**Kick-off: grain-loading robot for distilleries**

Distilleries still shovel hot fermented grain into their steamers by hand, in thick steam. A distillery group wants machines for this work. It will run them itself and pay for their repairs. We will build a six-axis industrial robot arm with a grain hopper on its flange. Other trades will buy the same arm without the hopper.

- Volume: 1,000 arms a year. About 50 of them get the hopper and whatever else this job needs.
- Payload 150 kg at the flange, tool included. Reach 3.2 m from the first axis to the wrist centre.
- The steamer is 2.0 m across, its rim is 1.0 m above the floor, and its centre is 2.1 m from the robot's. Grain must reach the far wall.
- Each load is at least 70 litres, at 0.7 kg a litre. Grains are 3 mm across, and none may drop on the way. Moving parts of the hopper must come off for washing.
- The arm must swing through at least 300° about its foot, at 90°/s or faster.
- Floor space is 1.4 by 1.0 m, sockets included. The whole installation may weigh 2,100 kg.
- The arm is hosed down: IP67.
- Supply: 400 V three-phase and air at 6 bar. The drive cabinet is a separate project.
- Tool flange: ISO 9409-1-160-11-M12.
- If power fails, the arm stays where it is. If the control signal fails, the grain stays in.
- With the drives off, people must be able to free someone who is trapped by moving a single joint. One accidental press must not release it.
- The plant's own fitters must be able to change any motor on site within a shift, with hand tools and a hoist.
- Build cost: below 45,000 dollars for arm, hopper and fittings, without the cabinet.

Processes and suppliers are open.

---

**Over a rim one metre high**

Two numbers in the brief work against each other: a far wall 3.1 m away and a rim 1.0 m up. I expect the hopper's floor 0.8 m below the flange and the flange 0.2 m below the wrist centre, so the wrist must cross the rim at about 2.06 m.

I put the shoulder 320 mm ahead of axis 1 and 780 above the base. The lower arm is 1,280 long. The forearm runs 1,592.5 with a 200 offset, which makes 1,605 in a straight line. With the lower arm at 85°, its furthest lean, and the wrist level with the elbow, the wrist reaches 320 + 1,275 + 1,605 = 3,200 mm. With the base on the floor, the wrist at 2.06 m reaches only 0.32 + √(2.885² − 1.28²) = 2.91 m. A longer arm would load the first three joints of 1,000 robots for the sake of 50. A 420 mm pedestal gives 0.32 + √(2.885² − 0.86²) = 3.07 m, and the hopper's mouth lies ahead of the wrist. The pedestal wins. At 50 a year it is cut plate and two bent walls, welded, with the seats for the base's feet milled afterwards.

**What hangs on the flange**

The hopper's side profile is about 0.096 m² behind and 0.056 m² ahead, and it is 0.55 m wide, so it holds some 84 litres, or 59 kg. I estimate 46 kg for the empty tool. That makes 105 kg of the 150.

Tipping alone would empty an open scoop, but it would spill on the way. I add a hinged gate, worked by an air cylinder of 63 bore and 100 stroke on a 150 mm lever. It opens 32°. No gap round the shut gate exceeds 1 mm. The valve's spring sends the gate shut when its signal goes. Two screws free the gate for washing. Shell, gate and lid are 304 sheet, laser-cut, bent and welded, since 50 a year pay for no press tools.

**Holding the shoulder up**

The payload alone puts 150 × 9.81 × 2.88 = 4,240 N m on axis 2. With the arm's own weight I estimate about 13,000 N m at full stretch. The reducer I want there bears 9,700 N m for its life, and the 35 N m motor through 241 to 1 gives 0.85 × 241 × 35 = 7,170.

There are three ways out. A drive twice the size hurts the cost aim. A counterweight 0.6 m behind the axis that gives 8,400 N m weighs 1,430 kg, which the mass limit forbids. Springs do it: four nested coils in a can behind the shoulder pull a rod that is pinned to the lower arm. Upright, the rod's line passes about 6 mm from the axis and does almost nothing. At 85° of lean it pulls 39 kN on a lever of 0.216 m, which is 8,400 N m. The motor keeps at most 6,700 N m by my estimate, at about 40° of lean, where the springs help less.

The M20 screw in the piston is the smallest section in that pull: 39,000 / 245 = 159 MPa, in class 12.9. Each lean swings the pull between 13 and 39 kN, so the screw's preload and the fatigue life of screw and springs have to be worked out before release. Each trunnion bush sees 19,500 / (40 × 22) = 22 MPa, so dry composite bushes will do.

**The other joints**

Axis 1 must swing past 300° with every cable inside it. A motor in line would block the middle, so it stands 153 mm to the side and drives a hollow cycloidal reducer through a 22 to 80 gear pair, 218 to 1 in all. At 100°/s the motor turns at 3,640 rpm of its 4,000. With about 4,300 kg m² at full stretch (an estimate), the reducer's 12,250 N m peak reaches that speed in 0.6 s. A 40 mm pin meets a block just beyond ±170°. At peak torque it takes 12,250 / 0.3 = 40.8 kN on an 88 mm lever, which is 570 MPa in tempered 42CrMo4. A blow at full speed bends it, and it is then renewed.

Axis 3 uses the same motor and gives 6,800 N m. The payload takes 150 × 9.81 × 1.605 = 2,360, and the forearm about 2,500 by estimate. Three alike main motors also mean one spare for the operator.

For the wrist I could run concentric shafts from the elbow, with bevel gears at the far end. I put motor 5 in the wrist and motor 6 in the tilt housing instead. Their weight costs (13 × 1.29 + 7 × 1.59) × 9.81 = 274 N m at axis 3, 4% of what it has, and the forearm stays hollow for cables. The loaded hopper asks 105 × 9.81 × 0.8 = 824 N m of axes 4 and 5, which give 1,090 and 1,400. Axis 6 has 620 N m, against some 200 if the load lies 0.2 m off centre.

Axis 4 is driven by spur gears of 17, 30 and 68 teeth behind a planetary gearbox. The idler's pin is eccentric, so a fitter sets the play of both meshes by turning it.

**Iron, and what it asks**

At 1,000 a year the links are sand-cast ductile iron. It is cheap and stiff, and its patterns are soon paid for. Aluminium links would need far thicker walls for the same stiffness. Casting asks for draft, cored hollows with walls of about 11 mm, and 2 to 3 mm of stock on machined faces. The three gear and cable covers are A356, gravity die-cast. They carry little, apart from a boss in one that holds an end of axis 4's idler pin. Gears are 16MnCr5, hobbed and case-hardened. Pins are turned from 42CrMo4. Motors, reducers, gearbox, bearings, seals, buffers, cylinder and valve are bought.

**Cables in steam**

The harness rises through a tube of 98 bore in axis 1, loops round the shoulder, runs inside the lower arm and crosses to the arm housing. The wrist's cables go on through the hollow forearm. The hopper's air hose and conduit leave the harness at the arm housing and hang outside the forearm, where their wear can be seen. Their slack is there for the turn of axis 4; whether it lasts for the full ±300° has to be worked out.

Every motor has a spring brake. For hand release, an enabling button sits in series with one button per brake, on a 24 V rail that no stop opens.

**Building and mending**

Reducer 1 joins frame and base, and this turntable goes onto the pedestal. Motors 1 and 2, the lower arm and the balancer follow, then the upper arm and the wrist, each built aside. Cables, oil and zero setting come next, and the hopper last. Motors 1 to 5 come out by their flange screws, motor 5 once the cable cover is off, and the pinions of 1, 4 and 5 pass their pilot bores. The screws of motor 4 free its gearbox too. Motor 6 comes forward with its reducer. Each axis has reamed zero marks for a gauge.

**Check against the brief**

A way out for the gate's cylinder, asked for under washing, is not in the model that follows, and holds up its release.

- Payload: not shown yet. While the tool hangs below the wrist, axis 2 asks 6,700 N m of 7,170, only 7% less, and by estimate. Links must be weighed and springs measured; if the sum then fails, the springs must be stiffer. The payload's centre may lie up to 0.7 m from the wrist centre, where axis 4 nears its 1,090 N m. Held straight out that far, the load can add 1,030 to the 6,700 N m on axis 2, which passes its continuous 7,170, so it may stay there only briefly; how long has to be worked out from the motor's heating. Stiffness is to be tested.
- Reach: met, 3,200 mm, with nothing to spare.
- Far wall: to be tested with grain. The wrist reaches 3.07 m over the rim.
- Load: met, but only just: about 72 litres, (0.096 + 0.035) × 0.55 m³, when filled level with the upturned mouth, 84 if heaped until the shut gate is full.
- No dropped grain: to be tested. No gap is over 1 mm. Carried mouth down, the grain puts 59 kg at 0.2 m on the gate, which is 116 N m. A cylinder of 40 bore would hold only about 95; the one of 63 holds 1,680 × 0.15 = 252.
- Washing: met for the gate, by two screws. Missed for the cylinder's rod and fork, which stay in the hopper and are washed in place. Cylinder, rod and fork must come off for washing too, and how has to be worked out: even with the fork unscrewed, cylinder and rod need 221 + 94 = 315 mm of height to lift out, and their box has 278.
- Swing: met, 340° at 100°/s.
- Floor space: met, 1,270 by 840 mm over the sockets. The balancer swings out beyond the plate's sides, to 0.66 m from axis 1; the buyer has to be asked whether that room is free.
- Mass: met by estimate, 1,735 kg, or about 1,860 if the walls weigh what I have drawn. To be weighed.
- IP67: to be tested. Covers have gaskets and cables pass grommets. Base and lower arm are open: their cables are sheathed, and the bridge behind the wrist socket is potted.
- Supply and flange: met. The motors take 400 V and the cylinder 6 bar; eleven M12 threads and a dowel share a 160 mm circle.
- Power failure: to be tested. The main motors' brakes hold 40 N m, a quarter over the (6,700 + 1,030) / 241 = 32 of axis 2, since the 6,700 is an estimate. Axis 3 asks (2,360 + 2,500 + 1,030) / 241 = 24, and axis 1 bears no weight. At their full continuous torque, axes 4 and 5 ask 1,090 / 128 = 1,400 / 165 = 8.5 and axis 6 asks 620 / 121 = 5.1; their brakes hold 12 and 7. Signal failure: met while there is air. Without air, a non-return valve in the supply port of the gate's valve traps the closing air. A full hopper held mouth down needs 6 × 116 / 252 = 2.8 bar of it; how long the air holds is to be tested. A button on the pressure switch, outside the box, lets it out before washing.
- Hand release: met in the circuit, but it needs 24 V, from outside if necessary. Someone trapped can't wait for that, so I ask the cabinet's project for a 24 V battery of 5 A h on this rail, which feeds its 3 A for an hour. Once freed, axes 2 and 3 can drop, or axis 2 spring up, so a label at the buttons must call for the hoist first, and for short presses, since a sling can't stop a rise but the brake sets again when a button is let go. The push that the other joints need is to be measured.
- Motor change in a shift: to be tested. The brake leaves with the motor, so the arm must be slung first. A sling can't hold axis 2 down: at 85° of lean, with the forearm raised upright and no load, the springs' 8,400 N m beat 13,000 − 4,240 − 2,500 = 6,260. So the fitters' kit needs a plate, not yet in the model, of S355, 120 wide and 40 thick, which goes across the balancer's rear cover on four M8x65 of class 12.9, in place of four of the cover's screws. An M30 spindle in it, 330 long, goes through the cover's hole and blocks the piston. At 39 kN the plate sees 39,000 × 354 / 4 / 23,700 = 146 MPa, and each screw 9,750 / 36.6 = 266 MPa.
- Cost: not costed. Prices for castings, drives and hopper must be summed against the 45,000 dollars before release. Iron castings, springs in place of a larger drive, and three alike motors serve it.

Weak spots still open: position is read at the motors, so wind-up in the reducers goes unseen, and the controller must correct for it. The outer lug for the balancer's pin on the lower arm is thick and fed through a thin section, so it needs a feeder or chill of its own, and I will cut open the first casting there. The sheet edges of the hopper have to be brushed by hand.

design.py (build123d, millimetres) builds the pieces and their assembly, and ends with product, the parts list, where each made piece names the folder of its shop programs. Its other words: bodies: what moves as one, the first standing still; joins: how the copies of a body hold; joints: a tree, each at 0 in the pose drawn; loops: pins that close a linkage; couples: gears, screws, belts and cables; springs: their two ends; cables: drawn only; order: each copy with the way it comes from, and how far; show: about six seconds of the product at work; stands: false if it is held, hung or bolted down; mounted: what a wall, door or bench holds; along: threaded on before the wire is fixed; part_of: the larger machine; yearly: how many are made in a year; spec: the ratings, loads, sizes and flows of such a product; drives: what moves each axis; tools: tool points with their payload. Part 1 of 5:

FILE: design.py
"""Six-axis industrial arm, 150 kg, 3.2 m reach, on a pedestal, with a grain hopper for filling a liquor steamer."""
from collections import namedtuple
from functools import cache
from math import acos, atan2, cos, degrees, dist, hypot, pi, radians, sin, tan

from build123d import *


# ---------------------------------------------------------------- axes
PEDESTAL_HEIGHT = 420
SHOULDER = (320, 780)  # axis 2: ahead of axis 1, above the base face
ARM_LENGTH = 1280
ELBOW_OFFSET = 200
FOREARM_LENGTH = 1592.5
WRIST_LENGTH = 200
POSE = (46, 43.5, -20, 10, 99, 20)  # axes 1 to 6 from their zero marks
RANGES = ((-170, 170), (-65, 85), (-180, 70), (-300, 300), (-130, 130), (-360, 360))
SPEEDS = (100, 90, 90, 170, 120, 190)

# ---------------------------------------------------------------- shop sizes
PITCH = {3: 0.5, 4: 0.7, 5: 0.8, 6: 1, 8: 1.25, 10: 1.5, 12: 1.75, 16: 2, 20: 2.5, 24: 3}
CLEAR = {3: 3.4, 4: 4.5, 5: 5.5, 6: 6.6, 8: 9, 10: 11, 12: 13.5, 16: 17.5, 20: 22, 24: 26}
HEAD = {3: (5.5, 2.5), 4: (7, 3), 5: (8.5, 4), 6: (10, 5), 8: (13, 6), 10: (16, 8), 12: (18, 10), 16: (24, 14), 20: (30, 17)}  # ISO 4762: head, key
KEY = {16: (5, 2.3), 24: (8, 3.3), 30: (8, 3.3), 35: (10, 3.3), 120: (16, 4.3)}  # DIN 6885: width, depth in the hub
POINT, JIG_POINT = tan(radians(20)), tan(radians(31))  # cones of a 140 and a 118 degree drill
STOCK = 3  # on cast faces that are machined
PLAY = 0.04  # off the diameter of a pilot
CLOSE = 0.02  # off the pilots of motors and reducer cases: motor and reducer run within 0.02 of one line
K6, SHRINK = 0.01, 0.03  # on the diameter of a bought shaft; off the bore of the gear that is shrunk on it
D10 = 0.08  # DIN 6885: on the width of that gear's keyway; the shrink fit carries the torque, and the key only secures it
GRIP = 0.04  # on the diameter of a pressed pin, shaft or bearing ring
SNUG = 0.02  # on the diameter of a small bearing's seat
GASKET = (1, 0.8)  # thickness: free, and squeezed
CORNER_SEAL = 4.2  # a chamfer that squeezes an O-ring into the corner behind a flange
LEAD = 1  # lead-in chamfers
EDGE_BREAK = 0.5  # on cut edges that a hand meets
PLUG = (20, 1.5)  # oil plugs and panel sockets: thread, pitch
SMALL_PLUG = (12, 1.5)


# ---------------------------------------------------------------- outlines and bodies
# Across Z a point is (x, y), across Y it is (x, z), across X it is (y, z); a height is the third coordinate.
WAYS = {  # the plane that looks that way, and the signs of the second coordinate and of the height on it
    "+Z": (Plane.XY, 1, 1), "-Z": (Plane((0, 0, 0), (1, 0, 0), (0, 0, -1)), -1, -1),
    "-Y": (Plane.XZ, 1, -1), "+Y": (Plane((0, 0, 0), (1, 0, 0), (0, 1, 0)), -1, 1),
    "+X": (Plane.YZ, 1, 1), "-X": (Plane((0, 0, 0), (0, 1, 0), (-1, 0, 0)), -1, -1),
}
ACROSS = {"X": WAYS["+X"], "Y": WAYS["-Y"], "Z": WAYS["+Z"]}
CENTRE = (0, 0)


def spot(axis, at, height):
    plane, _, up = ACROSS[axis[-1]]
    return plane.from_local_coords((*at, up * height))


def polar(radius, angle, about=CENTRE):
    return (about[0] + radius * cos(radians(angle)), about[1] + radius * sin(radians(angle)))


def heading(a, b):
    return degrees(atan2(b[1] - a[1], b[0] - a[0]))


def ring(diameter, count, start=0, about=CENTRE):
    """Points of a bolt circle."""
    return [polar(diameter / 2, start + 360 * k / count, about) for k in range(count)]


def square(x, y, about=CENTRE):
    """Four points at +-x, +-y."""
    return [(about[0] + i * x, about[1] + j * y) for i, j in ((1, 1), (-1, 1), (-1, -1), (1, -1))]


def both(points):
    """Points and their mirror images about the first axis."""
    return [*points, *((u, -v) for u, v in points[::-1] if abs(v) > 1e-6)]


def swung(circles, angle, about=CENTRE):
    return [(*polar(hypot(x, y), heading(CENTRE, (x, y)) + angle, about), r) for x, y, r in circles]


def oblong(x0, x1, y0, y1, r):
    """Corner circles of a rounded rectangle."""
    return [(x1 - r, y1 - r, r), (x0 + r, y1 - r, r), (x0 + r, y0 + r, r), (x1 - r, y0 + r, r)]


def around(at, half):
    return (at[0] - half, at[0] + half, at[1] - half, at[1] + half)


def inset(circles, by):
    return [(x, y, r - by) for x, y, r in circles]


def wraps(circles):
    """The angles at which a band meets and leaves each circle (x, y, r), anticlockwise; r < 0 is a hollow."""
    leave = [heading(a, b) - degrees(acos((a[2] - b[2]) / dist(a[:2], b[:2]))) for a, b in zip(circles, circles[1:] + circles[:1])]
    return [(a, a + (b - a) % 360 - 360 * (c[2] < 0)) for c, a, b in zip(circles, leave[-1:] + leave, leave)]


def band(circles):
    """The face inside a band laid round circles: arcs and their tangents."""
    if len(circles) == 1:
        return Face(Wire.make_circle(circles[0][2], Plane((*circles[0][:2], 0))))
    arcs = [Edge.make_three_point_arc(*(polar(c[2], t, c) for t in (a, (a + b) / 2, b))) for c, (a, b) in zip(circles, wraps(circles))]
    return Face(Wire([e for a, b in zip(arcs, arcs[1:] + arcs[:1]) for e in (a, Edge.make_line(a @ 1, b @ 0))]))


def section(points):
    """The face inside (x, y) points; a third number rounds that corner."""
    face = Face(Wire.make_polygon([p[:2] for p in points]))
    for x, y, r in (p for p in points if len(p) == 3):
        face = face.fillet_2d(r, [face.vertices().sort_by_distance((x, y, 0))[0]])
    return face


def stack(axis, *levels, ends=(0, 0)):
    """A drafted body lofted through (height, circles); ends: the radii of its first and last edge."""
    plane, _, up = ACROSS[axis]
    body = Solid.make_loft([band(c).outer_wire().moved(Location((0, 0, up * h))) for h, c in levels], ruled=True)
    for (h, _), r in zip((levels[0], levels[-1]), ends):
        if r:
            body = body.fillet(r, [e for e in body.edges() if all(abs((e @ t).Z - up * h) < 1e-3 for t in (0, 0.5, 1))])
    return body.moved(plane.location)


def boss(axis, circles, foot, top, edge=0, draft=2):
    """A pad from foot to top, with draft and a rounded top edge."""
    return stack(axis, (foot, circles), (top, inset(circles, abs(top - foot) * tan(radians(draft)))), ends=(0, edge))


def turned(axis, points, at=CENTRE):
    """A profile of (radius, height) revolved about an axis."""
    plane, _, up = ACROSS[axis]
    face = section([(p[0], up * p[1], *p[2:]) for p in points])
    return Solid.revolve(face.moved(Plane.XZ.location), 360, Axis.Z).moved(plane.location * Location((*at, 0)))


def prism(axis, outline, low, high):
    """A face, or a band of circles, extruded from one height to another."""
    plane, _, up = ACROSS[axis]
    face = outline if isinstance(outline, Face) else band(outline)
    return Solid.extrude(face.moved(Location((0, 0, up * low))), (0, 0, up * (high - low))).moved(plane.location)


def rod(axis, d, low, high, at=CENTRE):
    return prism(axis, [(*at, d / 2)], low, high)


def chamfered(d, low, high):
    """The profile of a pin or pilot with a lead-in at each end."""
    r = d / 2
    return [(0, low), (r - LEAD, low), (r, low + LEAD), (r, high - LEAD), (r - LEAD, high), (0, high)]


def sleeve(bore, d, low, high):
    return turned("Z", [(bore / 2, low), (d / 2, low), (d / 2, high), (bore / 2, high)])


def block(x0, x1, y0, y1, z0, z1):
    return Solid.make_box(x1 - x0, y1 - y0, z1 - z0, Plane((x0, y0, z0)))


def hexagon(flats):
    return section(ring(flats / cos(radians(30)), 6))


def cut(*solids):
    add(list(solids), mode=Mode.SUBTRACT)


def grow(feature, radius):
    """Adds to a casting, with a fillet where the feature meets it."""
    add(feature)
    fillet(edges(Select.NEW), radius)


def bends(points):
    """The angle of each bend of a folded sheet; positive turns left."""
    return [(heading(b, c) - heading(a, b) + 180) % 360 - 180 for a, b, c in zip(points, points[1:], points[2:])]


Fold = namedtuple("Fold", "axis points thickness low high")  # points: one face, with inside radii; the metal lies to its left


def folded(f):
    turns = [0, *bends(f.points), 0]
    ways = [heading(f.points[0], f.points[1]), *(heading(a, b) for a, b in zip(f.points, f.points[1:]))]
    near = [(*p[:2], *(r + f.thickness * (t > 0) for r in p[2:])) for p, t in zip(f.points, turns)]
    far = [(*polar(f.thickness / cos(radians(t / 2)), w + 90 + t / 2, p), *(r + f.thickness * (t < 0) for r in p[2:])) for p, w, t in zip(f.points, ways, turns)]
    return prism(f.axis, section(near + far[::-1]), f.low, f.high)


Gear = namedtuple("Gear", "module teeth width backlash", defaults=(0.06,))  # backlash: off each tooth, as a share of the module


def toothed(g):
    """An involute spur gear, 20 degrees, with a tooth on +x."""
    pitch = g.module * g.teeth / 2
    base, tip, root = pitch * cos(radians(20)), pitch + g.module, pitch - 1.25 * g.module
    roll = lambda r: tan(acos(base / r)) - acos(base / r) if r > base else 0
    angle = lambda r: (pi / 2 - g.backlash) / g.teeth + roll(pitch) - roll(r)
    half = lambda r: degrees(angle(r) * max(1, base / r))
    start = max(base, root)
    radii = [start + (tip - start) * k for k in (0, 0.15, 0.4, 0.7, 1)]
    edges, step = [], 360 / g.teeth
    for a in (step * k for k in range(g.teeth)):
        edges += [Edge.make_spline([Vector(polar(r, a + s * half(r))) for r in radii]) for s in (-1, 1)]
        edges += [Edge.make_line(polar(root, a + s * half(root)), polar(start, a + s * half(start))) for s in (-1, 1) if start > root]
        edges += [Edge.make_three_point_arc(*(polar(tip, a + s * half(tip)) for s in (-1, 0, 1))),
                  Edge.make_three_point_arc(*(polar(root, a + t) for t in (half(root), step / 2, step - half(root))))]
    return prism("Z", Face(Wire(edges)), 0, g.width)


def centres(a, b):
    return a.module * (a.teeth + b.teeth) / 2


def meshed(a, turn, at, b, to):
    """The turn of gear b that puts a gap on the tooth of gear a."""
    return heading(to, at) - (turn - heading(at, to)) * a.teeth / b.teeth + 180 / b.teeth


def keyway(d, low, high, play=0.0, wider=0.0):
    half = (KEY[d][0] + wider) / 2 - play
    return block(0, d / 2 + KEY[d][1] - 10 * play, -half, half, low, high)


# ---------------------------------------------------------------- machined features, listed by the way that their side looks
Facing = namedtuple("Facing", "name z circles width", defaults=(0,))  # an open face inside an outline; width: only its rim is metal
Bore = namedtuple("Bore", "name d top floor cast hole at lead", defaults=(0, 0, (CENTRE,), 0))  # cast: diameter before the cut; hole: the opening in its floor
Holes = namedtuple("Holes", "name at d top depth kind pitch lead", defaults=("drill", 0, 0))  # kind: drill, ream, tap, dimple or sink (a flat counterbore); lead: a countersink
Pocket = namedtuple("Pocket", "name box top floor r")  # box: x0, x1, y0, y1
Groove = namedtuple("Groove", "name inner d top floor at", defaults=((CENTRE,),))  # a flat ring between two diameters
Rim = namedtuple("Rim", "name z circles")  # the outer edge of a face, which is broken
Pin = namedtuple("Pin", "d length proud")
DOWEL, SMALL_DOWEL = Pin(12, 24, 10), Pin(8, 20, 8)  # they clock each joint
# Beside a pilot or a round dowel stands a diamond dowel: its two lands bear across the line between them, and leave 0.3 each way along it.
DIAMOND = (0.1, 1 / 6, 30)  # off the head's diameter; a land as a share of the diameter; slope of the flats


def eased(d):
    """A seat for a pilot that centres no gearing: wide enough to take it at the ends of both tolerances."""
    return d + 0.1


def taps(name, at, d, top, depth, pitch=0):
    return Holes(name, at, d, top, depth, "tap", pitch or PITCH[d])


def oil_port(at, top, depth):
    """A drilling into an oil chamber, tapped for a small plug."""
    return Holes("oil way", at, SMALL_PLUG[0] - SMALL_PLUG[1], top, depth), taps("oil plug", at, SMALL_PLUG[0], top, 15, SMALL_PLUG[1])


def dowel_holes(pin, at, face, pressed=False):
    return Holes("dowels", at, pin.d, face, pin.length - pin.proud + 1 if pressed else pin.proud + 2, "ream")


def zero_mark(at, top):
    """A seat for the setting gauge; the two of an axis line up at its zero"""
    return Holes("zero mark", [at], 5, top, 4, "ream")


def tap_drill(f):
    return round(f.d - f.pitch, 2)


def room(way, f):
    """The solids that a feature takes away."""
    axis, out = way[1], WAYS[way][2]
    if isinstance(f, Facing):
        inner = band(inset(f.circles, f.width + 10)) if 0 < f.width < min(c[2] for c in f.circles) - 10 else []
        return [prism(axis, (band(f.circles) - inner).face(), f.z, f.z + out * 2 * STOCK)]
    if isinstance(f, Pocket):
        return [prism(axis, oblong(*f.box, f.r), f.floor, f.top)]
    r = f.d / 2
    if isinstance(f, Groove):
        return [turned(axis, [(f.inner / 2, f.top), (r, f.top), (r, f.floor), (f.inner / 2, f.floor)], p) for p in f.at]
    if isinstance(f, Bore):
        profile = [(0, abs(f.top - f.floor)), (r, abs(f.top - f.floor)), *([(r, f.lead)] if f.lead else []), (r + f.lead, 0)]
    elif f.kind == "tap":
        core, drilled = tap_drill(f) / 2, f.depth + 2 * f.pitch
        profile = [(0, drilled + core * POINT), (core, drilled), (core, f.depth), (r, f.depth), (r, 0)]
    else:
        profile = [(0, f.depth + r * {"drill": POINT, "ream": JIG_POINT, "dimple": JIG_POINT, "sink": 0}[f.kind]), (r, f.depth), *([(r, f.lead)] if f.lead else []), (r + f.lead, 0)]
    tool = turned(axis, [(u, f.top - out * deep) for u, deep in [*profile, (0, 0)]])
    return [tool.moved(Location(spot(axis, p, 0))) for p in f.at]


def rim_edges(way, f):
    level = faces().filter_by(lambda face: all(abs(tuple(v)["XYZ".index(way[1])] - f.z) < 1e-3 for v in face.vertices()))
    return level.sort_by(SortBy.AREA)[-1].outer_wire().edges()


def machine(*tables):
    for sides in tables:
        for way, features in sides.items():
            for f in features:
                if isinstance(f, Rim):
                    chamfer(rim_edges(way, f), EDGE_BREAK)
                else:
                    cut(*room(way, f))


def rims(circles, thickness):
    """Both edges of a plate's outline."""
    return {"-Z": [Rim("lower edge", 0, circles)], "+Z": [Rim("upper edge", thickness, circles)]}


def thread(male, d, pitch, start, end):
    return {"male": male, "d": d, "pitch": pitch, "from": list(start), "to": list(end)}


def tapped(*tables):
    """The threads of a piece, for the parts list."""
    return [thread(False, f.d, f.pitch, spot(way, p, f.top), spot(way, p, f.top - WAYS[way][2] * f.depth))
            for sides in tables for way, features in sides.items() for f in features if isinstance(f, Holes) and f.kind == "tap" for p in f.at]


# ---------------------------------------------------------------- bought drives
Motor = namedtuple("Motor", "name side length flange pilot circle screw shaft reach rated peak kg seal")
# The main motor is wound with 1.4 N m an ampere: at 3600 rpm it needs 306 V idle, and gives its full torque there for the seconds of a move.
MAIN_MOTOR = Motor("AC servo motor 180, 400 V, 35 N m at 25 A, 5.5 kW continuous, 22 kW in a move, up to 4000 rpm, with 24 V brake that holds 40 N m and resolver", 174, 270, 18, 114, 200, 12, 35, 80, 35, 102, 27, 130)
WRIST_MOTOR = Motor("AC servo motor 130, 2.5 kW, 10 N m, up to 4000 rpm, with 24 V brake that holds 12 N m and resolver", 130, 220, 12, 110, 145, 8, 24, 65, 10, 28, 13, 116)
HAND_MOTOR = Motor("AC servo motor 100, 1.5 kW, 6 N m, up to 4000 rpm, with 24 V brake that holds 7 N m, resolver and potted leads", 100, 175, 10, 80, 115, 6, 16, 35, 6, 17, 7, 84)
PILOT_LENGTH, SHAFT_SHOULDER, CLIP_END = 5, 6, 5  # from the flange; from a circlip to the end of its shaft
CORD, GROOVE = 3, (4, 2.3)  # O-rings: cord; width and depth of the groove
Plug = namedtuple("Plug", "name d pitch body length")
POWER_PLUG, MOTOR_PLUG, RESOLVER_PLUG = Plug("Power plug", 40, 1.5, 46, 70), Plug("Motor plug", 23, 1, 29, 28), Plug("Resolver plug", 12, 1, 17, 20)
PLUG_SHANK = 5
LEAD_OUTLET = ((6, -7), HAND_MOTOR.side / 2 + 7, -58)  # the hand motor's two leads leave it rearward, and lie along its side while it is slid in

# Cycloidal reducers with their own main bearings. Heights run back from the output face: the flange lies from front to back.
# Torques: what it bears for its life at 5 rpm, the mean speed of a work cycle; and while speeding up.
# By friction alone (38 kN a screw, 0.15) the outputs of reducers 5 and 6 hold 4740 and 2740 N m.
Reducer = namedtuple("Reducer", "kind ratio rated peak output pilot flange front back length case_circle case_count case_screw out_circle out_count out_screw pin pin_radius kg")
REDUCER_1 = Reducer("hollow cycloidal reducer with centre gear", 60, 6800, 12250, 330, 400, 470, 95, 125, 150, 436, 16, 12, 270, 12, 16, DOWEL, 110, 92)
REDUCER_2 = Reducer("cycloidal reducer", 241, 9700, 17500, 300, 340, 398, 30, 60, 150, 372, 24, 12, 240, 18, 16, DOWEL, 92, 83)
REDUCER_3 = Reducer("cycloidal reducer", 241, 6800, 12250, 240, 270, 325, 25, 53, 139, 302, 16, 12, 190, 12, 16, DOWEL, 68, 56)
REDUCER_5 = Reducer("cycloidal reducer, through-bolt type", 111, 1700, 3060, 140, 182, 221, 52, 70, 70, 202, 12, 8, 104, 16, 10, SMALL_DOWEL, 35, 14)
REDUCER_6 = Reducer("greased cycloidal reducer with motor flange", 121, 830, 1500, 120, 150, 190, 27, 45, 78, 172, 12, 8, 80, 12, 10, SMALL_DOWEL, 27, 9)
OUTPUT_SEALS = {REDUCER_1: 190, REDUCER_5: 124}  # O-rings in the output faces that oil reaches
GEARHEAD_RATED, GEARHEAD_PEAK, GEARHEAD_SEAL = 320, 640, 90
GEARHEAD_RATIO, GEARHEAD_LENGTH, GEARHEAD_PILOT, GEARHEAD_SHAFT, GEARHEAD_REACH = 32, 95, 80, 30, 75

CENTRE_GEAR, PINION_1 = Gear(3, 80, 28), Gear(3, 22, 30)
# These three are cut for 0.16 of backlash a mesh, which takes up what hardening does to them; the idler's pin then closes the meshes to 0.03 at their tightest spot.
WHEEL_4, IDLER_4, PINION_4 = Gear(4, 68, 40, 0.02), Gear(4, 30, 38, 0.02), Gear(4, 17, 42, 0.02)
WHEEL_5, IDLER_5, PINION_5 = Gear(2.5, 61, 20), Gear(2.5, 71, 20), Gear(2.5, 41, 20)  # the pinion comes out through its motor's pilot
HOLLOW = 120  # through reducer 1
BOLT_SEAT_5 = 13  # counterbores of the through bolts of reducer 5


def motor_screws(m, at=CENTRE, turn=0):
    return ring(m.circle, 4, 45 + turn, at)


def case_screws(r, at=CENTRE):
    return ring(r.case_circle, r.case_count, 180 / r.case_count, at)


def output_screws(r, at=CENTRE):
    return ring(r.out_circle, r.out_count, 0, at)


def case_dowel(r, at=CENTRE, turn=0):
    return [polar(r.case_circle / 2, turn, at)]


def output_dowel(r, at=CENTRE):
    return [polar(r.pin_radius, 0, at)]


# Where the power and the resolver plug stand: way, height, places, and the kind of power plug. The main motor's look forward, along its side.
Sockets = namedtuple("Sockets", "way top at power")
SOCKETS = {MAIN_MOTOR: Sockets("+Z", 46 - MAIN_MOTOR.length, [(-MAIN_MOTOR.side / 2 - 28, y) for y in (14, -28)], POWER_PLUG),
           WRIST_MOTOR: Sockets("-Z", -WRIST_MOTOR.length, [(24, 0), (-24, 0)], MOTOR_PLUG)}
LEAD_SOCKETS, HOLDER_PITCH = Sockets("-X", -17, [(-12, 19), (20, 19)], MOTOR_PLUG), 84  # the hand motor's, in their holder; its screws


def socket_holes(s):
    return {s.way: [taps("socket", [p], plug.d, s.top, PLUG_SHANK + 2.5, plug.pitch) for p, plug in zip(s.at, (s.power, RESOLVER_PLUG))]} if s else {}


def flange_outline(m):
    return oblong(*around(CENTRE, m.side / 2), round(m.side * 0.13))


def seal_groove(bore, face, into):
    return sleeve(bore + CORD - GROOVE[0], bore + CORD + GROOVE[0], *sorted((face, face + into * GROOVE[1])))


@cache
def make_motor_housing(m):
    half, length, relief = m.side / 2, m.length, HEAD[m.screw][0] * 0.75
    inner = m.circle / 2 * cos(radians(45)) - relief
    with BuildPart() as part:
        add(prism("Z", flange_outline(m), -m.flange, 0))
        add(prism("Z", inset(flange_outline(m), 2), -0.86 * length, -m.flange))
        add(stack("Z", (-0.86 * length, flange_outline(m)), (-length, flange_outline(m)), ends=(0, 4)))  # end cap
        add(turned("Z", [(0, 0), ((m.pilot - CLOSE) / 2, 0), ((m.pilot - CLOSE) / 2, PILOT_LENGTH - LEAD), (m.pilot / 2 - LEAD, PILOT_LENGTH), (0, PILOT_LENGTH)]))
        for k in range(4):  # room for the screws, and a sunk panel on each side
            cut(prism("Z", swung(oblong(inner, 2 * half, inner, 2 * half, relief), 90 * k), -length, -m.flange))
            cut(prism("Z", swung(oblong(half - 5, half + 9, -0.55 * inner, 0.55 * inner, 3), 90 * k), -0.8 * length, -0.62 * length if m is HAND_MOTOR else -0.16 * length))
        if m is HAND_MOTOR:
            add(block(-15, 15, half - 3, LEAD_OUTLET[1] + 8, LEAD_OUTLET[2], -22))
        if m is MAIN_MOTOR:
            add(prism("Z", oblong(-half - 54, 8 - half, -42, 42, 6), 6 - length, SOCKETS[m].top))  # connector box
        cut(rod("Z", 0.84 * m.side, -0.6 * length, -0.1 * length), rod("Z", 0.72 * m.side, 14 - length, -0.66 * length))
        cut(rod("Z", m.shaft + 5.1, -0.7 * length, PILOT_LENGTH))
        cut(*(rod("Z", CLEAR[m.screw], -m.flange, 0, p) for p in motor_screws(m)))
        cut(seal_groove(m.seal, 0, -1))
        machine(socket_holes(SOCKETS.get(m)))
    return part.part


@cache
def make_motor_stator(m):
    with BuildPart() as part:
        add(sleeve(0.52 * m.side, 0.84 * m.side, -0.5 * m.length, -0.2 * m.length))
        add(sleeve(0.56 * m.side, 0.76 * m.side, -0.58 * m.length, -0.12 * m.length))  # winding heads
    return part.part


@cache
def make_motor_rotor(m):
    length = m.length
    with BuildPart() as part:
        add(rod("Z", m.shaft + 5, 18 - length, SHAFT_SHOULDER))
        add(rod("Z", m.shaft + 15, -0.6 * length + 0.1, -0.1 * length - 0.1))
        add(rod("Z", 0.52 * m.side - 2, -0.5 * length, -0.2 * length))  # magnets
        add(rod("Z", 0.62 * m.side, -0.7 * length, -0.68 * length))  # brake disc
        add(clipped(m.shaft, 0, m.reach - CLIP_END) if m.shaft in CIRCLIP else turned("Z", chamfered(m.shaft + K6, 0, m.reach)))
        add(keyway(m.shaft, SHAFT_SHOULDER + 4, m.reach - CLIP_END - 3, 0.02))
    return part.part


@cache
def make_motor_brake(m):
    with BuildPart() as part:
        add(sleeve(m.shaft + 12, 0.72 * m.side, -0.82 * m.length, -0.7 * m.length - 0.3))
    return part.part


@cache
def make_motor_resolver(m):
    with BuildPart() as part:
        add(sleeve(m.shaft + 6, 0.5 * m.side, 14 - m.length, 26 - m.length))
    return part.part


def make_lead_holder():
    """The sockets of the hand motor's leads pass through the journal, and then clip in here."""
    half = -LEAD_SOCKETS.top
    with BuildPart() as part:
        add(prism("Z", oblong(-half, half, -48, 48, 4), 0, 3))
        add(block(-half, half, -36, 36, 0, 36))
        cut(*(rod("Z", CLEAR[5], 0, 3, (0, s * HOLDER_PITCH / 2)) for s in (-1, 1)))
        machine(socket_holes(LEAD_SOCKETS))
    return part.part


def reducer_seal(r):
    return r.pilot + 5


def case_threads(r):
    return {"-Z": [taps("motor", motor_screws(HAND_MOTOR), HAND_MOTOR.screw, -r.length, 12)]} if r is REDUCER_6 else {}


def output_threads(r):
    return {} if r is REDUCER_5 else {"+Z": [taps("link", output_screws(r), r.out_screw, 0, 2 * r.out_screw)]}


def carrier(r, play):
    """The output's outline: two main bearings with the pin ring between them."""
    out, waist, end = r.output / 2 + play, r.output * 0.46 + play, r.length - 18 * (r is REDUCER_6) + play
    return [(0, 0), (out - LEAD, 0), (out, -LEAD), (out, -0.45 * end - play), (waist, -0.45 * end - play), (waist, -0.72 * end + play), (out, -0.72 * end + play), (out, -end), (0, -end)]


@cache
def make_reducer_case(r):
    nose = min(r.front - 5, 26)
    with BuildPart() as part:
        add(rod("Z", r.pilot - 16, -r.length, -nose))
        add(turned("Z", chamfered(r.pilot - CLOSE, max(-r.back - 16, -r.length), min(-r.front + 16, -nose))))
        add(rod("Z", r.flange, -r.back, -r.front))
        cut(turned("Z", carrier(r, 0.03)))
        cut(*(rod("Z", CLEAR[r.case_screw], -r.back, -r.front, p) for p in case_screws(r)), rod("Z", r.pin.d, -r.back, -r.front, *case_dowel(r)))
        if r is REDUCER_6:
            cut(rod("Z", HAND_MOTOR.pilot, -r.length, 20 - r.length))
        if r.case_screw > 8:
            cut(seal_groove(reducer_seal(r), -r.back, 1))
        machine(case_threads(r))
    return part.part


def input_diameter(r):
    return {REDUCER_1: HOLLOW + 30, REDUCER_5: 36, REDUCER_6: 28}.get(r, 54)


@cache
def make_reducer_output(r):
    with BuildPart() as part:
        add(turned("Z", carrier(r, -PLAY / 2)))
        cut(rod("Z", input_diameter(r) + 0.1, -r.length, -0.2 * r.length))
        if r in (REDUCER_1, REDUCER_5):
            cut(rod("Z", input_diameter(r) + 12.1, -0.2 * r.length - 10.2, -0.2 * r.length))  # the input's own bearing
        if r is REDUCER_1:
            cut(rod("Z", HOLLOW, -r.length, 0))
        if r is REDUCER_5:
            cut(*(rod("Z", CLEAR[r.out_screw], -r.length, 0, p) for p in output_screws(r)))
            cut(*(rod("Z", HEAD[r.out_screw][0] + 2, -r.length, BOLT_SEAT_5 - r.length, p) for p in output_screws(r)))
        if r in OUTPUT_SEALS:
            cut(seal_groove(OUTPUT_SEALS[r], 0, -1))
        machine(output_threads(r), {"+Z": [dowel_holes(r.pin, output_dowel(r), 0, True)]})
    return part.part


@cache
def make_reducer_input(r, m, motor_face):
    """The input gear: the motor's keyed shaft slides into it. Its teeth are"""
    d = input_diameter(r)
    with BuildPart() as part:
        add(rod("Z", d, SHAFT_SHOULDER - motor_face, -0.2 * r.length - 0.1))
        cut(rod("Z", m.shaft + K6 + 0.02, -motor_face, m.reach + 2 - motor_face), keyway(m.shaft, -motor_face, m.reach - motor_face))
    return part.part


def make_centre_gear():
    r = REDUCER_1
    with BuildPart() as part:
        add(toothed(CENTRE_GEAR))
        add(rod("Z", input_diameter(r), -0.8 * r.length - 5.9, 0))
        add(rod("Z", input_diameter(r) + 12, -0.8 * r.length - 5.9, -0.8 * r.length + 4.1))
        cut(rod("Z", HOLLOW, -r.length, CENTRE_GEAR.width))
    return part.part


CIRCLIP = {24: (22.9, 1.2), 30: (28.6, 1.5), 35: (33, 1.5)}  # DIN 471: groove, thickness


def clipped(d, low, high):
    """A shaft end with a circlip's groove just beyond high."""
    groove, thick = CIRCLIP[d]
    r, end = (d + K6) / 2, high + CLIP_END
    return turned("Z", [(0, low), (r, low), (r, high), (groove / 2, high), (groove / 2, high + thick + 0.1), (r, high + thick + 0.1), (r, end - LEAD), (r - LEAD, end), (0, end)])


def make_circlip(d):
    groove, thick = CIRCLIP[d]
    with BuildPart() as part:
        add(sleeve(groove, d + 7, 0, thick))
        cut(block(0, d, -2, 2, 0, thick))
    return part.part


def make_wrist_input():
    r, shaft = REDUCER_5, WRIST_MOTOR.shaft
    with BuildPart() as part:
        add(rod("Z", input_diameter(r), -0.8 * r.length - 9.9, 0))
        add(rod("Z", input_diameter(r) + 12, -0.8 * r.length - 9.9, -0.8 * r.length + 0.1))
        add(clipped(shaft, 0, WHEEL_5.width))
        add(keyway(shaft, 0, WHEEL_5.width - 2, 0.02))
    return part.part


def make_gearhead_case():
    m = WRIST_MOTOR
    with BuildPart() as part:
        add(prism("Z", flange_outline(m), -GEARHEAD_LENGTH, 0))
        add(turned("Z", chamfered(GEARHEAD_PILOT - CLOSE, -LEAD, 14)))
        cut(rod("Z", 96.1, -GEARHEAD_LENGTH + 12, -8), rod("Z", m.pilot, -GEARHEAD_LENGTH, 6 - GEARHEAD_LENGTH), rod("Z", 40.1, -GEARHEAD_LENGTH, 14))
        cut(*(rod("Z", CLEAR[m.screw], -GEARHEAD_LENGTH, 0, p) for p in motor_screws(m)), seal_groove(GEARHEAD_SEAL, 0, -1))
    return part.part


def make_gearhead_output():
    with BuildPart() as part:
        add(rod("Z", 96, 12.1 - GEARHEAD_LENGTH, -8.1))
        add(rod("Z", 40, -9, GEARHEAD_REACH - PINION_4.width))
        add(clipped(GEARHEAD_SHAFT, 0, GEARHEAD_REACH))
        add(keyway(GEARHEAD_SHAFT, GEARHEAD_REACH - 38, GEARHEAD_REACH - 3, 0.02))
        cut(rod("Z", 40.1, -GEARHEAD_LENGTH, -24))
    return part.part


def make_gearhead_input():
    m = WRIST_MOTOR
    with BuildPart() as part:
        add(rod("Z", 40, SHAFT_SHOULDER - GEARHEAD_LENGTH, -24.1))
        cut(rod("Z", m.shaft + K6 + 0.02, -GEARHEAD_LENGTH, m.reach + 2 - GEARHEAD_LENGTH), keyway(m.shaft, -GEARHEAD_LENGTH, m.reach - GEARHEAD_LENGTH))
    return part.part


# ---------------------------------------------------------------- bearings, seals and standard parts: bore, outside, width
FRONT_BEARING, REAR_BEARING = (170, 230, 38), (120, 165, 29)
IDLER_BEARING, SUPPORT_BEARING = (30, 62, 16), (80, 125, 22)
TUBE_SEAL, NOSE_SEAL = (110, 130, 12), (190, 230, 15)
REAR_SLEEVE, NOSE_SLEEVE = (104, TUBE_SEAL[0], 20), (184, NOSE_SEAL[0], 26)  # the lips of axis 4 run on these
TRUNNION_BUSH, ROD_BUSH, GATE_BUSH = (40, 44, 22), (50, 55, 40), (12, 16, 15)
ROD_WIPER, GATE_WIPER = (50, 60, 7), (20, 28, 5)


@cache
def make_bearing_ring(size, outer):
    """The inner ring carries the rolling elements."""
    bore, d, width = size
    a, b = bore / 2 + 0.3 * (d - bore) / 2, bore / 2 + 0.72 * (d - bore) / 2
    race = lambda p: [(a + p, 0), (a + p, 0.2 * width - p), (b + p, 0.2 * width - p), (b + p, 0.8 * width + p), (a + p, 0.8 * width + p), (a + p, width)]
    lip = b - (b - a) * 0.3
    with BuildPart() as part:
        if outer:
            add(turned("Z", [(d / 2, 0), (d / 2, width), (lip, width), (lip, 0.8 * width + 0.03), *race(0.03)[3:1:-1], (lip, 0.2 * width - 0.03), (lip, 0)]))
        else:
            add(turned("Z", [(bore / 2, 0), *race(0), (bore / 2, width)]))
    return part.part


@cache
def make_lip_seal(size):
    bore, d, width = size
    with BuildPart() as part:
        add(turned("Z", [(d / 2 + 0.15, 0), (d / 2 + 0.15, width), (bore / 2 + 2, width), (bore / 2, 3), (bore / 2, 2), (bore / 2 + 3, 2), (bore / 2 + 4, width - 3), (d / 2 - 2.5, width - 3), (d / 2 - 2.5, 0)]))
    return part.part


def make_wiper(size):
    """A cased wiper; its lip is drawn a little into the rod."""
    bore, d, width = size
    with BuildPart() as part:
        add(turned("Z", [(bore / 2 + 0.5, -width), (d / 2 + 0.1, -width), (d / 2 + 0.1, 0), (bore / 2 + 1.5, 0), (bore / 2 - 0.2, 2), (bore / 2 - 0.2, 1)]))
    return part.part


def make_wear_sleeve(size):
    bore, d, width = size
    with BuildPart() as part:
        add(turned("Z", [(bore / 2, 0), (d / 2, 0), (d / 2, width - 3), (d / 2 - LEAD, width), (bore / 2, width)]))
    return part.part


@cache
def make_bush(size, flange=0):
    bore, d, length = size
    with BuildPart() as part:
        add(sleeve(bore, d + GRIP, -length, 0))
        if flange:
            add(turned("Z", [(bore / 2, 0), (d / 2 + 2 * flange, 0), (d / 2 + 2 * flange, flange), (bore / 2 + 0.4 * flange, flange), (bore / 2, 0.6 * flange)]))
    return part.part


@cache
def make_o_ring(bore):
    with BuildPart() as part:
        Torus((bore + CORD) / 2, CORD / 2)
    return part.part


@cache
def make_screw(d, length):
    head, key = HEAD[d]
    tip = min(0.6, d / 10)
    with BuildPart() as part:
        add(turned("Z", [(0, -length), (d / 2 - tip, -length), (d / 2, tip - length), (d / 2, 0), (head / 2, 0), (head / 2, 0.9 * d), (head / 2 - 0.1 * d, d), (0, d)]))
        cut(prism("Z", hexagon(key), 0.45 * d, d))
    return part.part


BASE_BOLT = (24, 70)


@cache
def make_base_bolt():
    with BuildPart() as part:
        add(rod("Z", BASE_BOLT[0], -BASE_BOLT[1], 0))
        add(prism("Z", hexagon(36), 0, 15))
    return part.part


@cache
def make_washer(bore, d, thickness):
    with BuildPart() as part:
        add(sleeve(bore, d, 0, thickness))
    return part.part


@cache
def make_nut(d, flats, height):
    with BuildPart() as part:
        add(prism("Z", hexagon(flats), 0, height))
        cut(rod("Z", d, 0, height))
    return part.part


@cache
def make_pin(d, length):
    end = d / 10
    with BuildPart() as part:
        add(turned("Z", [(0, 0), (d / 2 - end, 0), (d / 2, end), (d / 2, length - end), (d / 2 - end, length), (0, length)]))
    return part.part


def make_diamond_dowel(pin):
    """A round shank, and a head whose lands look along y."""
    (d, length, proud), (play, share, slope) = pin, DIAMOND
    end, pressed, r, neck, land = d / 10, (d + GRIP) / 2, (d - play) / 2, length - proud, d * share / 2
    flank = land + (r ** 2 - land ** 2) ** 0.5 * tan(radians(slope))
    with BuildPart() as part:
        add(turned("Z", [(0, neck), (r, neck), (r, length - end), (r - end, length), (0, length)]))
        add(prism("Z", section(both([(flank, 0), (0, flank / tan(radians(slope))), (-flank, 0)])), neck, length), mode=Mode.INTERSECT)
        add(turned("Z", [(0, 0), (pressed - end, 0), (pressed, end), (pressed, neck), (0, neck)]))
    return part.part


@cache
def make_set_screw(d, length):
    with BuildPart() as part:
        add(rod("Z", d, -length, 0))
        cut(prism("Z", hexagon(d / 2), -d / 2, 0))
    return part.part


@cache
def make_oil_plug(d):
    with BuildPart() as part:
        add(rod("Z", d, -12, 0))
        add(rod("Z", d + 5, 0, 4))
        cut(prism("Z", hexagon(d / 2), -4, 4))
    return part.part


@cache
def make_connector(d, body, length, shank, bore=0):
    """A round plug or socket that screws in, with its key."""
    with BuildPart() as part:
        add(rod("Z", d, -shank, 0))
        add(prism("Z", hexagon(body - 2), 0, 5))
        add(rod("Z", body - 3, 5, length))
        cut(block(body / 2 - 2.5, body, -1, 1, 8, length))
        if bore:
            cut(rod("Z", bore, -shank, length))
    return part.part


def make_plug(plug):
    return make_connector(plug.d, plug.body, plug.length, PLUG_SHANK)


Buffer = namedtuple("Buffer", "length width height floor screw")
DAMPER = Buffer(56, 56, 18, 8, 8)  # the knock pad
SHOULDER_DAMPER = ELBOW_DAMPER = Buffer(56, 56, 44, 8, 8)  # the end stops of axes 2 and 3: they give 28 before their screws are reached, and take 1.6 kJ
OVERRUN = 1  # degrees beyond its range, where an axis meets its buffer


@cache
def make_damper(b):
    with BuildPart() as part:
        add(boss("Z", oblong(-b.length / 2, b.length / 2, -b.width / 2, b.width / 2, b.screw), 0, b.height, 3, degrees(atan2(2.5, b.height))))
        cut(rod("Z", CLEAR[b.screw], 0, b.floor), rod("Z", 2 * b.screw, b.floor, b.height))
    return part.part


CLAMP = (66, 24, 52)  # bore, width, from its screw to the middle of the bore


@cache
def make_harness_clamp():
    bore, width, reach = CLAMP
    with BuildPart() as part:
        add(rod("Y", bore + 10, -width / 2, width / 2, (reach, bore / 2 + 5)))
        add(block(-12, reach, -width / 2, width / 2, 0, 6))
        cut(rod("Y", bore, -width, width, (reach, bore / 2 + 5)), rod("Z", CLEAR[8], 0, 6))
    return part.part


WALL_CLAMP = 58  # from the wall to the middle of the bore
WALL_CLAMP_THREAD = {"-Z": [taps("stem", [CENTRE], 8, 0, 18)]}


@cache
def make_wall_clamp():
    """The same ring on a tapped stem: it stands inside a link, and is screwed from outside."""
    bore, width, _ = CLAMP
    with BuildPart() as part:
        add(rod("Y", bore + 10, -width / 2, width / 2, (0, WALL_CLAMP)))
        add(rod("Z", 20, 0, WALL_CLAMP))
        cut(rod("Y", bore, -width, width, (0, WALL_CLAMP)))
        machine(WALL_CLAMP_THREAD)
    return part.part


def make_clamp_insert(ways):
    """Its clamp squeezes it onto each cable. ways: (place, diameter)"""
    bore, width, _ = CLAMP
    with BuildPart() as part:
        add(rod("Z", bore + 3, -width / 2, width / 2))
        cut(*(rod("Z", d, -width, width, at) for at, d in ways))
    return part.part


HOSE, LUG_LENGTH = 16, 24
HOSE_CLAMP, HOSE_PITCH, HOSE_LEVEL = (30, 53, 33), 29, 18  # DIN 3015-3 twin clamp with its plates: length, width, height; between its bores, and their height


@cache
def make_hose_clamp():
    length, width, height = HOSE_CLAMP
    with BuildPart() as part:
        add(prism("Z", oblong(-length / 2, length / 2, -width / 2, width / 2, 3), 0, height))
        cut(rod("Z", CLEAR[8], 0, height), *(rod("X", HOSE, -length, length, (s * HOSE_PITCH / 2, HOSE_LEVEL)) for s in (-1, 1)))
    return part.part


@cache
def make_cable_tie():
    pair = [(s * HOSE / 2, 0, HOSE / 2 - 0.8) for s in (1, -1)]  # drawn tight, it dents both lines
    with BuildPart() as part:
        add([prism("Z", inset(pair, -1.2), -2.4, 2.4), block(-3, 3, 0, HOSE / 2 + 4, -3.5, 3.5)])
        cut(prism("Z", pair, -4, 4))
    return part.part


def make_earth_lug():
    with BuildPart() as part:
        add(prism("Z", [(0, 0, 6), (LUG_LENGTH - 3, 0, 3)], 0, 1))
        add(rod("X", 6, 12, LUG_LENGTH, (0, 3.5)))
        cut(rod("Z", 6.4, 0, 1))
    return part.part


def gasket(outline, width, screws, d, dowels=()):
    with BuildPart() as part:
        add(prism("Z", outline, 0, GASKET[0]))
        cut(prism("Z", inset(outline, width), 0, GASKET[0]), *(rod("Z", CLEAR[d], 0, GASKET[0], p) for p in screws), *(rod("Z", DOWEL.d + 0.5, 0, GASKET[0], p) for p in dowels))
    return part.part


@cache
def make_stud(d, length):
    with BuildPart() as part:
        add(rod("Z", d, -length, 0))
    return part.part


# ---------------------------------------------------------------- pedestal
PLATE = (610, 420, 50)  # half length, half width, corner
TOP_PLATE, FLOOR_PLATE = 30, 20
BOX = (510, 345, 10)  # half length, half width, wall
ANCHORS = square(555, 365)
BASE_BOLTS = [polar(400, 45 + 90 * k + s * 7.5) for k in range(4) for s in (-1, 1)]
SLEEVES = [BASE_BOLTS[2], BASE_BOLTS[5]]  # in the rear bolt holes
BASE_CLAMP = (-400, -CLAMP[2])
SLEEVE = (25, 35, 18, 6)  # bore, outside, length, depth in the plate
FOOT_SEATS, FOOT_SEAT, SEAT_DEPTH = ring(796, 4, 45), 216, 2  # milled to one level after welding; the base's feet cover them
PLATE_TOP, SEAT_LEVEL = PEDESTAL_HEIGHT + SEAT_DEPTH, TOP_PLATE - SEAT_DEPTH
WALL_FOLD = Fold("Z", [(0, -BOX[1]), (BOX[0], -BOX[1], 12), (BOX[0], BOX[1], 12), (0, BOX[1])], BOX[2], 0, PLATE_TOP - TOP_PLATE - FLOOR_PLATE)
TOP_PLATE_SIDES = {"+Z": [Bore("foot seats", FOOT_SEAT, TOP_PLATE, SEAT_LEVEL, at=FOOT_SEATS, lead=EDGE_BREAK), Bore("sleeve seats", eased(SLEEVE[1]), SEAT_LEVEL, SEAT_LEVEL - SLEEVE[3], at=SLEEVES, lead=0.5)]}
TOP_PLATE_HOLES = {"+Z": [taps("base bolts", BASE_BOLTS, BASE_BOLT[0], SEAT_LEVEL, SEAT_LEVEL + 6), taps("harness clamp", [BASE_CLAMP], 8, TOP_PLATE, 14)]}
LIFTING_HOLES = square(575, 345) + square(535, 385)


def plate_corners():
    x, y, c = PLATE
    return both([(x, y - c), (x - c, y), (c - x, y), (-x, y - c)])


TOP_PLATE_RIMS, FLOOR_PLATE_RIMS = (rims([(*p, 0) for p in plate_corners()], thickness) for thickness in (TOP_PLATE, FLOOR_PLATE))


def top_plate_blank():
    with BuildPart() as part:
        add(prism("Z", section(plate_corners()), 0, TOP_PLATE))
        cut(rod("Z", 560, 0, TOP_PLATE))  # between the feet, under the base
    return part.part


TOP_PLATE_JIG = {"+Z": [Holes("lifting holes", LIFTING_HOLES, 18, TOP_PLATE, TOP_PLATE + 1, lead=EDGE_BREAK)]}


def make_top_plate():
    with BuildPart() as part:
        add(top_plate_blank())
        machine(TOP_PLATE_JIG, TOP_PLATE_RIMS, TOP_PLATE_SIDES, TOP_PLATE_HOLES)
    return part.part


def floor_plate_blank():
    with BuildPart() as part:
        add(prism("Z", section(plate_corners()), 0, FLOOR_PLATE))
        cut(prism("Z", oblong(-460, 460, -295, 295, 60), 0, FLOOR_PLATE))
        cut(*(rod("Z", 24, 0, FLOOR_PLATE, p) for p in ANCHORS))
    return part.part


def make_floor_plate():
    with BuildPart() as part:
        add(floor_plate_blank())
        machine(FLOOR_PLATE_RIMS)
    return part.part


@cache
def make_pedestal_wall():
    with BuildPart() as part:
        add(folded(WALL_FOLD))
    return part.part


def tube_profile(bore, d, length, lead=0.5):
    a, b = bore / 2, d / 2
    return [(a + lead, 0), (b - lead, 0), (b, lead), (b, length - lead), (b - lead, length), (a + lead, length), (a, length - lead), (a, lead)]


SLEEVE_PROFILE = tube_profile(SLEEVE[0], SLEEVE[1] - PLAY, SLEEVE[2])


@cache
def make_guide_sleeve():
    with BuildPart() as part:
        add(turned("Z", SLEEVE_PROFILE))
    return part.part


# ---------------------------------------------------------------- base
SKIRT = [c for k in range(4) for c in swung([(1560, 0, -1200), (337, 235, 40), (235, 337, 40)], 90 * k)]
SKIRT_FOOT, SKIRT_TOP, FOOT_TOP, NECK_TOP, BASE_WALL = 8, 102, 40, 279, 11
NECK = (240, 257, 264)  # radii: inside, outside at the top and at the foot
DECK = (132, 160, 165)  # screw seat, reducer seat, top
FIN_COUNT = 30
REAR_BOX, BOX_ROOF = (-627, -230, -220, 220), 190
BASE_STOP, FRONT_POCKET, FRONT_FLOOR = (-325, -245, -28, 28), (272, 420, -82, 82), 56
HATCH = (-618, -385, -205, 205)
HATCH_TOP, PANEL_X = 215, -618
HATCH_SCREWS = [(x, y) for x in (HATCH[0] + 14, HATCH[1] - 14) for y in (-191, 0, 191)]
PANEL = (-178, 178, 24, 180, 6)  # connector panel: y, z, thickness
PANEL_SCREWS = [(y, z) for y in (-166, 0, 166) for z in (36, 168)]
CABLE_TUBE = (98, TUBE_SEAL[0], 150, 10, 392)  # bore, outside, flange, its thickness, top
TUBE_SCREWS = ring(132, 4, 45)
NECK_PLUG = ((0, 188), 262)  # place, seat; leaked oil is sought here, in the trough round reducer 1
EARTH_TURN = 165
EARTH = polar(98, EARTH_TURN)
DRAIN_1 = (0, 86)  # the oil of axis 1 leaves at its lowest point, by a channel under the reducer, and a hose takes it to the connector panel
LEVELLING_HOLES = ring(850, 4, 45)


def foot_pocket(wall):
    """The room over a foot, for its two bolts."""
    levels = (FOOT_TOP + STOCK - 4 * wall, oblong(350, 520, -90, 90, 22)), (125, oblong(330, 540, -108, 108, 22)), (225, oblong(327, 543, -111, 111, 22))
    return stack("Z", *((z, inset(outline, -wall)) for z, outline in levels), ends=(0 if wall else 6, 0))


@cache
def base_body():
    with BuildPart() as part:
        add(stack("Z", (SKIRT_FOOT, SKIRT), (SKIRT_TOP, inset(SKIRT, 14)), ends=(0, 12)))
        grow(turned("Z", [(0, 90), (334, 90), (328, 108, 8), (NECK[2], 122, 10), (NECK[1], NECK_TOP, 4), (0, NECK_TOP)]), 8)
        add(boss("Z", oblong(*REAR_BOX, 25), SKIRT_FOOT, 204, 6, 1.2))
        grow(boss("Z", oblong(*HATCH, 16), 200, HATCH_TOP + STOCK), 5)
        grow(boss("Z", oblong(*BASE_STOP, 10), 200, 262, 4), 8)  # the stop that the pin meets
        fin = stack("Z", (100, [(250, 0, 16), (306, 0, 15)]), (165, [(248, 0, 14), (296, 0, 12)]), (196, [(243, 0, 13), (252, 0, 11)]))
        add([fin.rotate(Axis.Z, a) for a in (360 * (k + 0.5) / FIN_COUNT for k in range(FIN_COUNT)) if 24 < a < 135 or 225 < a < 336])
        for k in range(4):
            add(boss("Z", swung([(404, 68, 36), (372, 70, 24), (372, -70, 24), (404, -68, 36)], 45 + 90 * k), SKIRT_FOOT, -STOCK, 0, 5))
            cut(foot_pocket(0).rotate(Axis.Z, 45 + 90 * k))
        cut(stack("Z", (FRONT_FLOOR, oblong(*FRONT_POCKET, 14)), (125, oblong(266, 430, -92, 92, 14)), ends=(6, 0)))
    return part.part

@cache
def base_core():
    with BuildPart() as part:
        add(stack("Z", (SKIRT_FOOT - 2, inset(SKIRT, BASE_WALL)), (SKIRT_TOP - BASE_WALL, inset(SKIRT, BASE_WALL + 12)), ends=(0, 6)))
        add(boss("Z", oblong(REAR_BOX[0] + 25, REAR_BOX[1] - BASE_WALL, REAR_BOX[2] + BASE_WALL, REAR_BOX[3] - BASE_WALL, 14), SKIRT_FOOT - 2, BOX_ROOF, 5, 1.2))
        add(turned("Z", [(0, 80), (319, 80), (318, 98, 4), (252, 111, 6), (NECK[0], 124), (0, 124)]))
        add(prism("Z", oblong(-300, -190, -105, 105, 14), 60, DECK[0] - STOCK))
        cut(rod("Z", 2 * NECK[1], DECK[0] - STOCK, 200))
        cut(*(foot_pocket(BASE_WALL).rotate(Axis.Z, 45 + 90 * k) for k in range(4)))
        cut(prism("Z", oblong(254, 450, -109, 109, 24), 45, 130))
        add(turned("Z", [(0, -40), (226, -40), (NECK[0], 20), (NECK[0], DECK[0] - STOCK, 10), (52, DECK[0] - STOCK), (52, DECK[2]), (180, DECK[2]), (186, 152, 5), (NECK[0], 152, 8),
                         (NECK[0], NECK_TOP), (NECK[0] - 8, NECK_TOP + 40), (0, NECK_TOP + 40)]))
        add(boss("Z", oblong(HATCH[0] + 28, HATCH[1] - 28, HATCH[2] + 28, HATCH[3] - 28, 14), 180, HATCH_TOP + 35))
        add(boss("Z", oblong(-680, -560, PANEL[0] - 10, PANEL[1] + 10, 12), SKIRT_FOOT - 2, PANEL[3] + 8, 0, 1.2) - block(PANEL_X, 0, -300, 300, 0, 300))
        add(prism("X", oblong(PANEL[0] + 26, PANEL[1] - 26, PANEL[2] + 26, PANEL[3] - 26, 12), -640, -580))
        add(boss("Z", oblong(335, 380, -14, 14, 8), SKIRT_FOOT - 2, SKIRT_FOOT + 10, 5))  # a notch in the skirt lets water out
    return part.part


BASE_TOOLING = {"+Z": [Holes("drain holes", square(135, 312), 9, 110, 30)]}
BASE_SIDES = {
    "-Z": [*(Facing("foot", 0, swung([(404, 68, 38), (372, 70, 26), (372, -70, 26), (404, -68, 38)], 45 + 90 * k)) for k in range(4)),
           Bore("screw seat", REDUCER_1.out_circle + 40, DECK[0] - STOCK, DECK[0], 0, 104), Bore("tube bore", eased(CABLE_TUBE[1]), DECK[0], DECK[1] + 1, 104, 104, lead=CORNER_SEAL),
           Bore("sleeve seats", eased(SLEEVE[1]), 0, SLEEVE[2] - SLEEVE[3] + 1, at=SLEEVES, lead=0.5), Holes("bolt holes", BASE_BOLTS, CLEAR[24], 0, FOOT_TOP + 5),
           Holes("reducer screws", output_screws(REDUCER_1), CLEAR[16], DECK[0], 35), taps("tube and earth screws", [*TUBE_SCREWS, EARTH], 6, DECK[0], 13),
           Holes("levelling holes", LEVELLING_HOLES, 12, 0, FOOT_TOP + 5), *oil_port([DRAIN_1], DECK[0], 35)],
    "+Z": [Facing("hatch", HATCH_TOP, oblong(*HATCH, 16), 30), Bore("reducer seat", REDUCER_1.output, DECK[2], DECK[1], 0, 104, lead=LEAD),
           Bore("washer seats", 50, FOOT_TOP + STOCK, FOOT_TOP, 0, 26, BASE_BOLTS), taps("hatch screws", HATCH_SCREWS, 6, HATCH_TOP, 12),
           Pocket("oil channel", (-8, 8, 44, DRAIN_1[1] + 6), DECK[1], DECK[1] - 5, 6)],
}
BASE_JIG = {"-X": [taps("panel screws", PANEL_SCREWS, 6, PANEL_X, 12)],
            "+X": [taps("inspection plug", [NECK_PLUG[0]], PLUG[0], NECK_PLUG[1], 26, PLUG[1])],
            "+Z": [dowel_holes(DOWEL, output_dowel(REDUCER_1), DECK[1])], "-Y": [zero_mark((0, NECK_TOP - 11), -NECK[1] - 1)]}


def make_base():
    with BuildPart() as part:
        add(base_body())
        cut(base_core())
        machine(BASE_TOOLING, BASE_SIDES, BASE_JIG)
    return part.part


HATCH_OUTLINE, HATCH_THICKNESS = oblong(*HATCH, 16), 3
HATCH_RIMS = rims(HATCH_OUTLINE, HATCH_THICKNESS)


def hatch_blank():
    with BuildPart() as part:
        add(prism("Z", HATCH_OUTLINE, 0, HATCH_THICKNESS))
        cut(*(rod("Z", CLEAR[6], 0, HATCH_THICKNESS, p) for p in HATCH_SCREWS))
    return part.part


def make_base_hatch():
    with BuildPart() as part:
        add(hatch_blank())
        machine(HATCH_RIMS)
    return part.part


POWER_SOCKET, WRIST_SOCKET = (-50, 130), (-50, 74)  # motors 1 to 3 and earth; motors 4 to 6 and the brakes
POWER_SCREWS = [p for at in (POWER_SOCKET, WRIST_SOCKET) for p in square(65, 17.5, at)]  # Han 24 B
ROUND_SOCKETS = [(70, 75), (70, 130), (125, 102)]  # measurement bus, tool signals, air
DRAIN_OUTLET = (125, 64)
PANEL_JIG = {"+Z": [taps("socket screws", POWER_SCREWS, 4, PANEL[4], PANEL[4] + 2), taps("round sockets", ROUND_SOCKETS, PLUG[0], PANEL[4], PANEL[4] + 4, PLUG[1]),
                    taps("drain valve", [DRAIN_OUTLET], SMALL_PLUG[0], PANEL[4], PANEL[4] + 4, SMALL_PLUG[1])]}
PANEL_OUTLINE = oblong(*PANEL[:4], 6)
PANEL_RIMS = rims(PANEL_OUTLINE, PANEL[4])


def panel_blank():
    with BuildPart() as part:
        add(prism("Z", PANEL_OUTLINE, 0, PANEL[4]))
        cut(*(rod("Z", CLEAR[6], 0, PANEL[4], p) for p in PANEL_SCREWS))
        cut(*(prism("Z", oblong(y - 56, y + 56, z - 18, z + 18, 4), 0, PANEL[4]) for y, z in (POWER_SOCKET, WRIST_SOCKET)))
    return part.part


def make_connector_panel():
    with BuildPart() as part:
        add(panel_blank())
        machine(PANEL_JIG, PANEL_RIMS)
    return part.part


@cache
def make_power_socket():
    with BuildPart() as part:
        add(prism("Z", oblong(-71, 71, -23, 23, 4), 0, 4))
        add(prism("Z", oblong(-59, 59, -21, 21, 6), 4, 28))
        add(prism("Z", oblong(-52, 52, -17, 17, 4), -22, 0))
        cut(prism("Z", oblong(-55, 55, -17, 17, 4), 14, 28))
        cut(*(rod("Z", CLEAR[4], 0, 4, p) for p in square(65, 17.5)))
    return part.part


DRAIN_ELBOW = (26, 20)  # its outlet: from the thread's axis, above the seat


def make_drain_elbow():
    reach, height = DRAIN_ELBOW
    with BuildPart() as part:
        add([rod("Z", SMALL_PLUG[0], -10, 0), prism("Z", hexagon(17), 0, 8)])
        add([rod("Z", 16, 8, height + 9), rod("X", 14, 0, reach, (0, height))])
        cut(rod("Z", 8, -10, height + 5), rod("X", 7, 0, reach, (0, height)))
    return part.part


def cable_tube_profile():
    bore, d, flange, thick, top = CABLE_TUBE
    r, length = (d - PLAY) / 2, top - DECK[0]
    return [(bore / 2 + 3, -thick), (flange / 2 - 1, -thick), (flange / 2, 1 - thick), (flange / 2, 0), (r, 0), (r, length - 3), (r - 1, length), (bore / 2 + 2, length), (bore / 2, length - 2), (bore / 2, 3 - thick)]


CABLE_TUBE_JIG = {"-Z": [Holes("screws", TUBE_SCREWS, CLEAR[6], -CABLE_TUBE[3], CABLE_TUBE[3] + 1)]}


def make_cable_tube():
    with BuildPart() as part:
        add(turned("Z", cable_tube_profile()))
        machine(CABLE_TUBE_JIG)
    return part.part


# ---------------------------------------------------------------- rotating frame
FRAME_FOOT = DECK[1] + REDUCER_1.back
FRAME_RING, ROOF = 272, (371, 385)
BOWL = [(45, 0, 275), (-40, 45, 255), (-95, -70, 250), (0, -60, 262)]
MOTOR_1_TURN, MOTOR_1_SEAT, MOTOR_1_PLATE = 110, 392, 360  # the last is the underside of its seat
MOTOR_1 = polar(centres(CENTRE_GEAR, PINION_1), MOTOR_1_TURN)
HUB_2 = -85  # output face of reducer 2
SEAT_2, MOTOR_2_SEAT = HUB_2 + REDUCER_2.back, 130
TOWER = 218
LEG = [(*SHOULDER, 204), (135, 400, 47), (255, 400, 50), (440, 640, 60)]
TRUNNION, BALANCER_Y, TRUNNION_PIN = (-350, 638), -195, 48
EAR_GAP, EAR_THICKNESS = 204, 53  # from the balancer's middle; the ears are raw, and stand 4.5 clear of its bushes
EAR = [(*TRUNNION, 70), (-305, 482, 34), (-205, 468, 27)]
EAR_PANEL, EAR_PANEL_DEPTH = [(-322, 562, 14), (-296, 494, 16), (-232, 492, 12), (-290, 566, 14)], 5
# A haunch under the balancer backs the outer ear's strut and fills its knee
EAR_HAUNCH = [(370, [(-120, -262, 36), (-220, -236, 36)]), (478, [(-214, -406, 32), (-290, -406, 32)]), (555, [(-262, -424, 18), (-328, -424, 18)])]
# Ribs in the gear chamber lead the loads of both ears and of the tower from its roof into the bolt ring, clear of the centre gear
CHAMBER_RIBS = [[(-152, 29, 20), (-330, 30, 34)], [(156, -16, 22), (300, -30, 44)], [(106, 112, 20), (116, 270, 38)]]
STRUT_ROOT = [(-115, -215, 20), (-160, -165, 20), (-290, -240, 20), (-130, -330, 20)]  # the broad one, under the haunch
RIB_SLOPE = [(203, 340, 20), (126, 360)]  # their arched lower edge: radius, height, round
PIN_FLANGE, PIN_CIRCLE = (80, 6), 66  # each pin of the balancer stops on its flange, and four screws keep it there
TRUNNION_SCREWS = ring(PIN_CIRCLE, 4, 45, TRUNNION)
WELL_RIM = (11, 414)  # round the harness: thickness, top
BOARD_BOX, BOARD_FACE = (88, 348, 398, 628), 240
BOARD_RIM, BOARD_EDGE, BOARD_SPANS = 24, 13, 4  # the screws stand all round, so that the cover squeezes its whole gasket
BOARD_SCREWS = [tuple(low + BOARD_EDGE + (high - low - 2 * BOARD_EDGE) * k / BOARD_SPANS for low, high, k in zip(BOARD_BOX[::2], BOARD_BOX[1::2], (i, j)))
                for i in range(BOARD_SPANS + 1) for j in range(BOARD_SPANS + 1) if {i, j} & {0, BOARD_SPANS}]
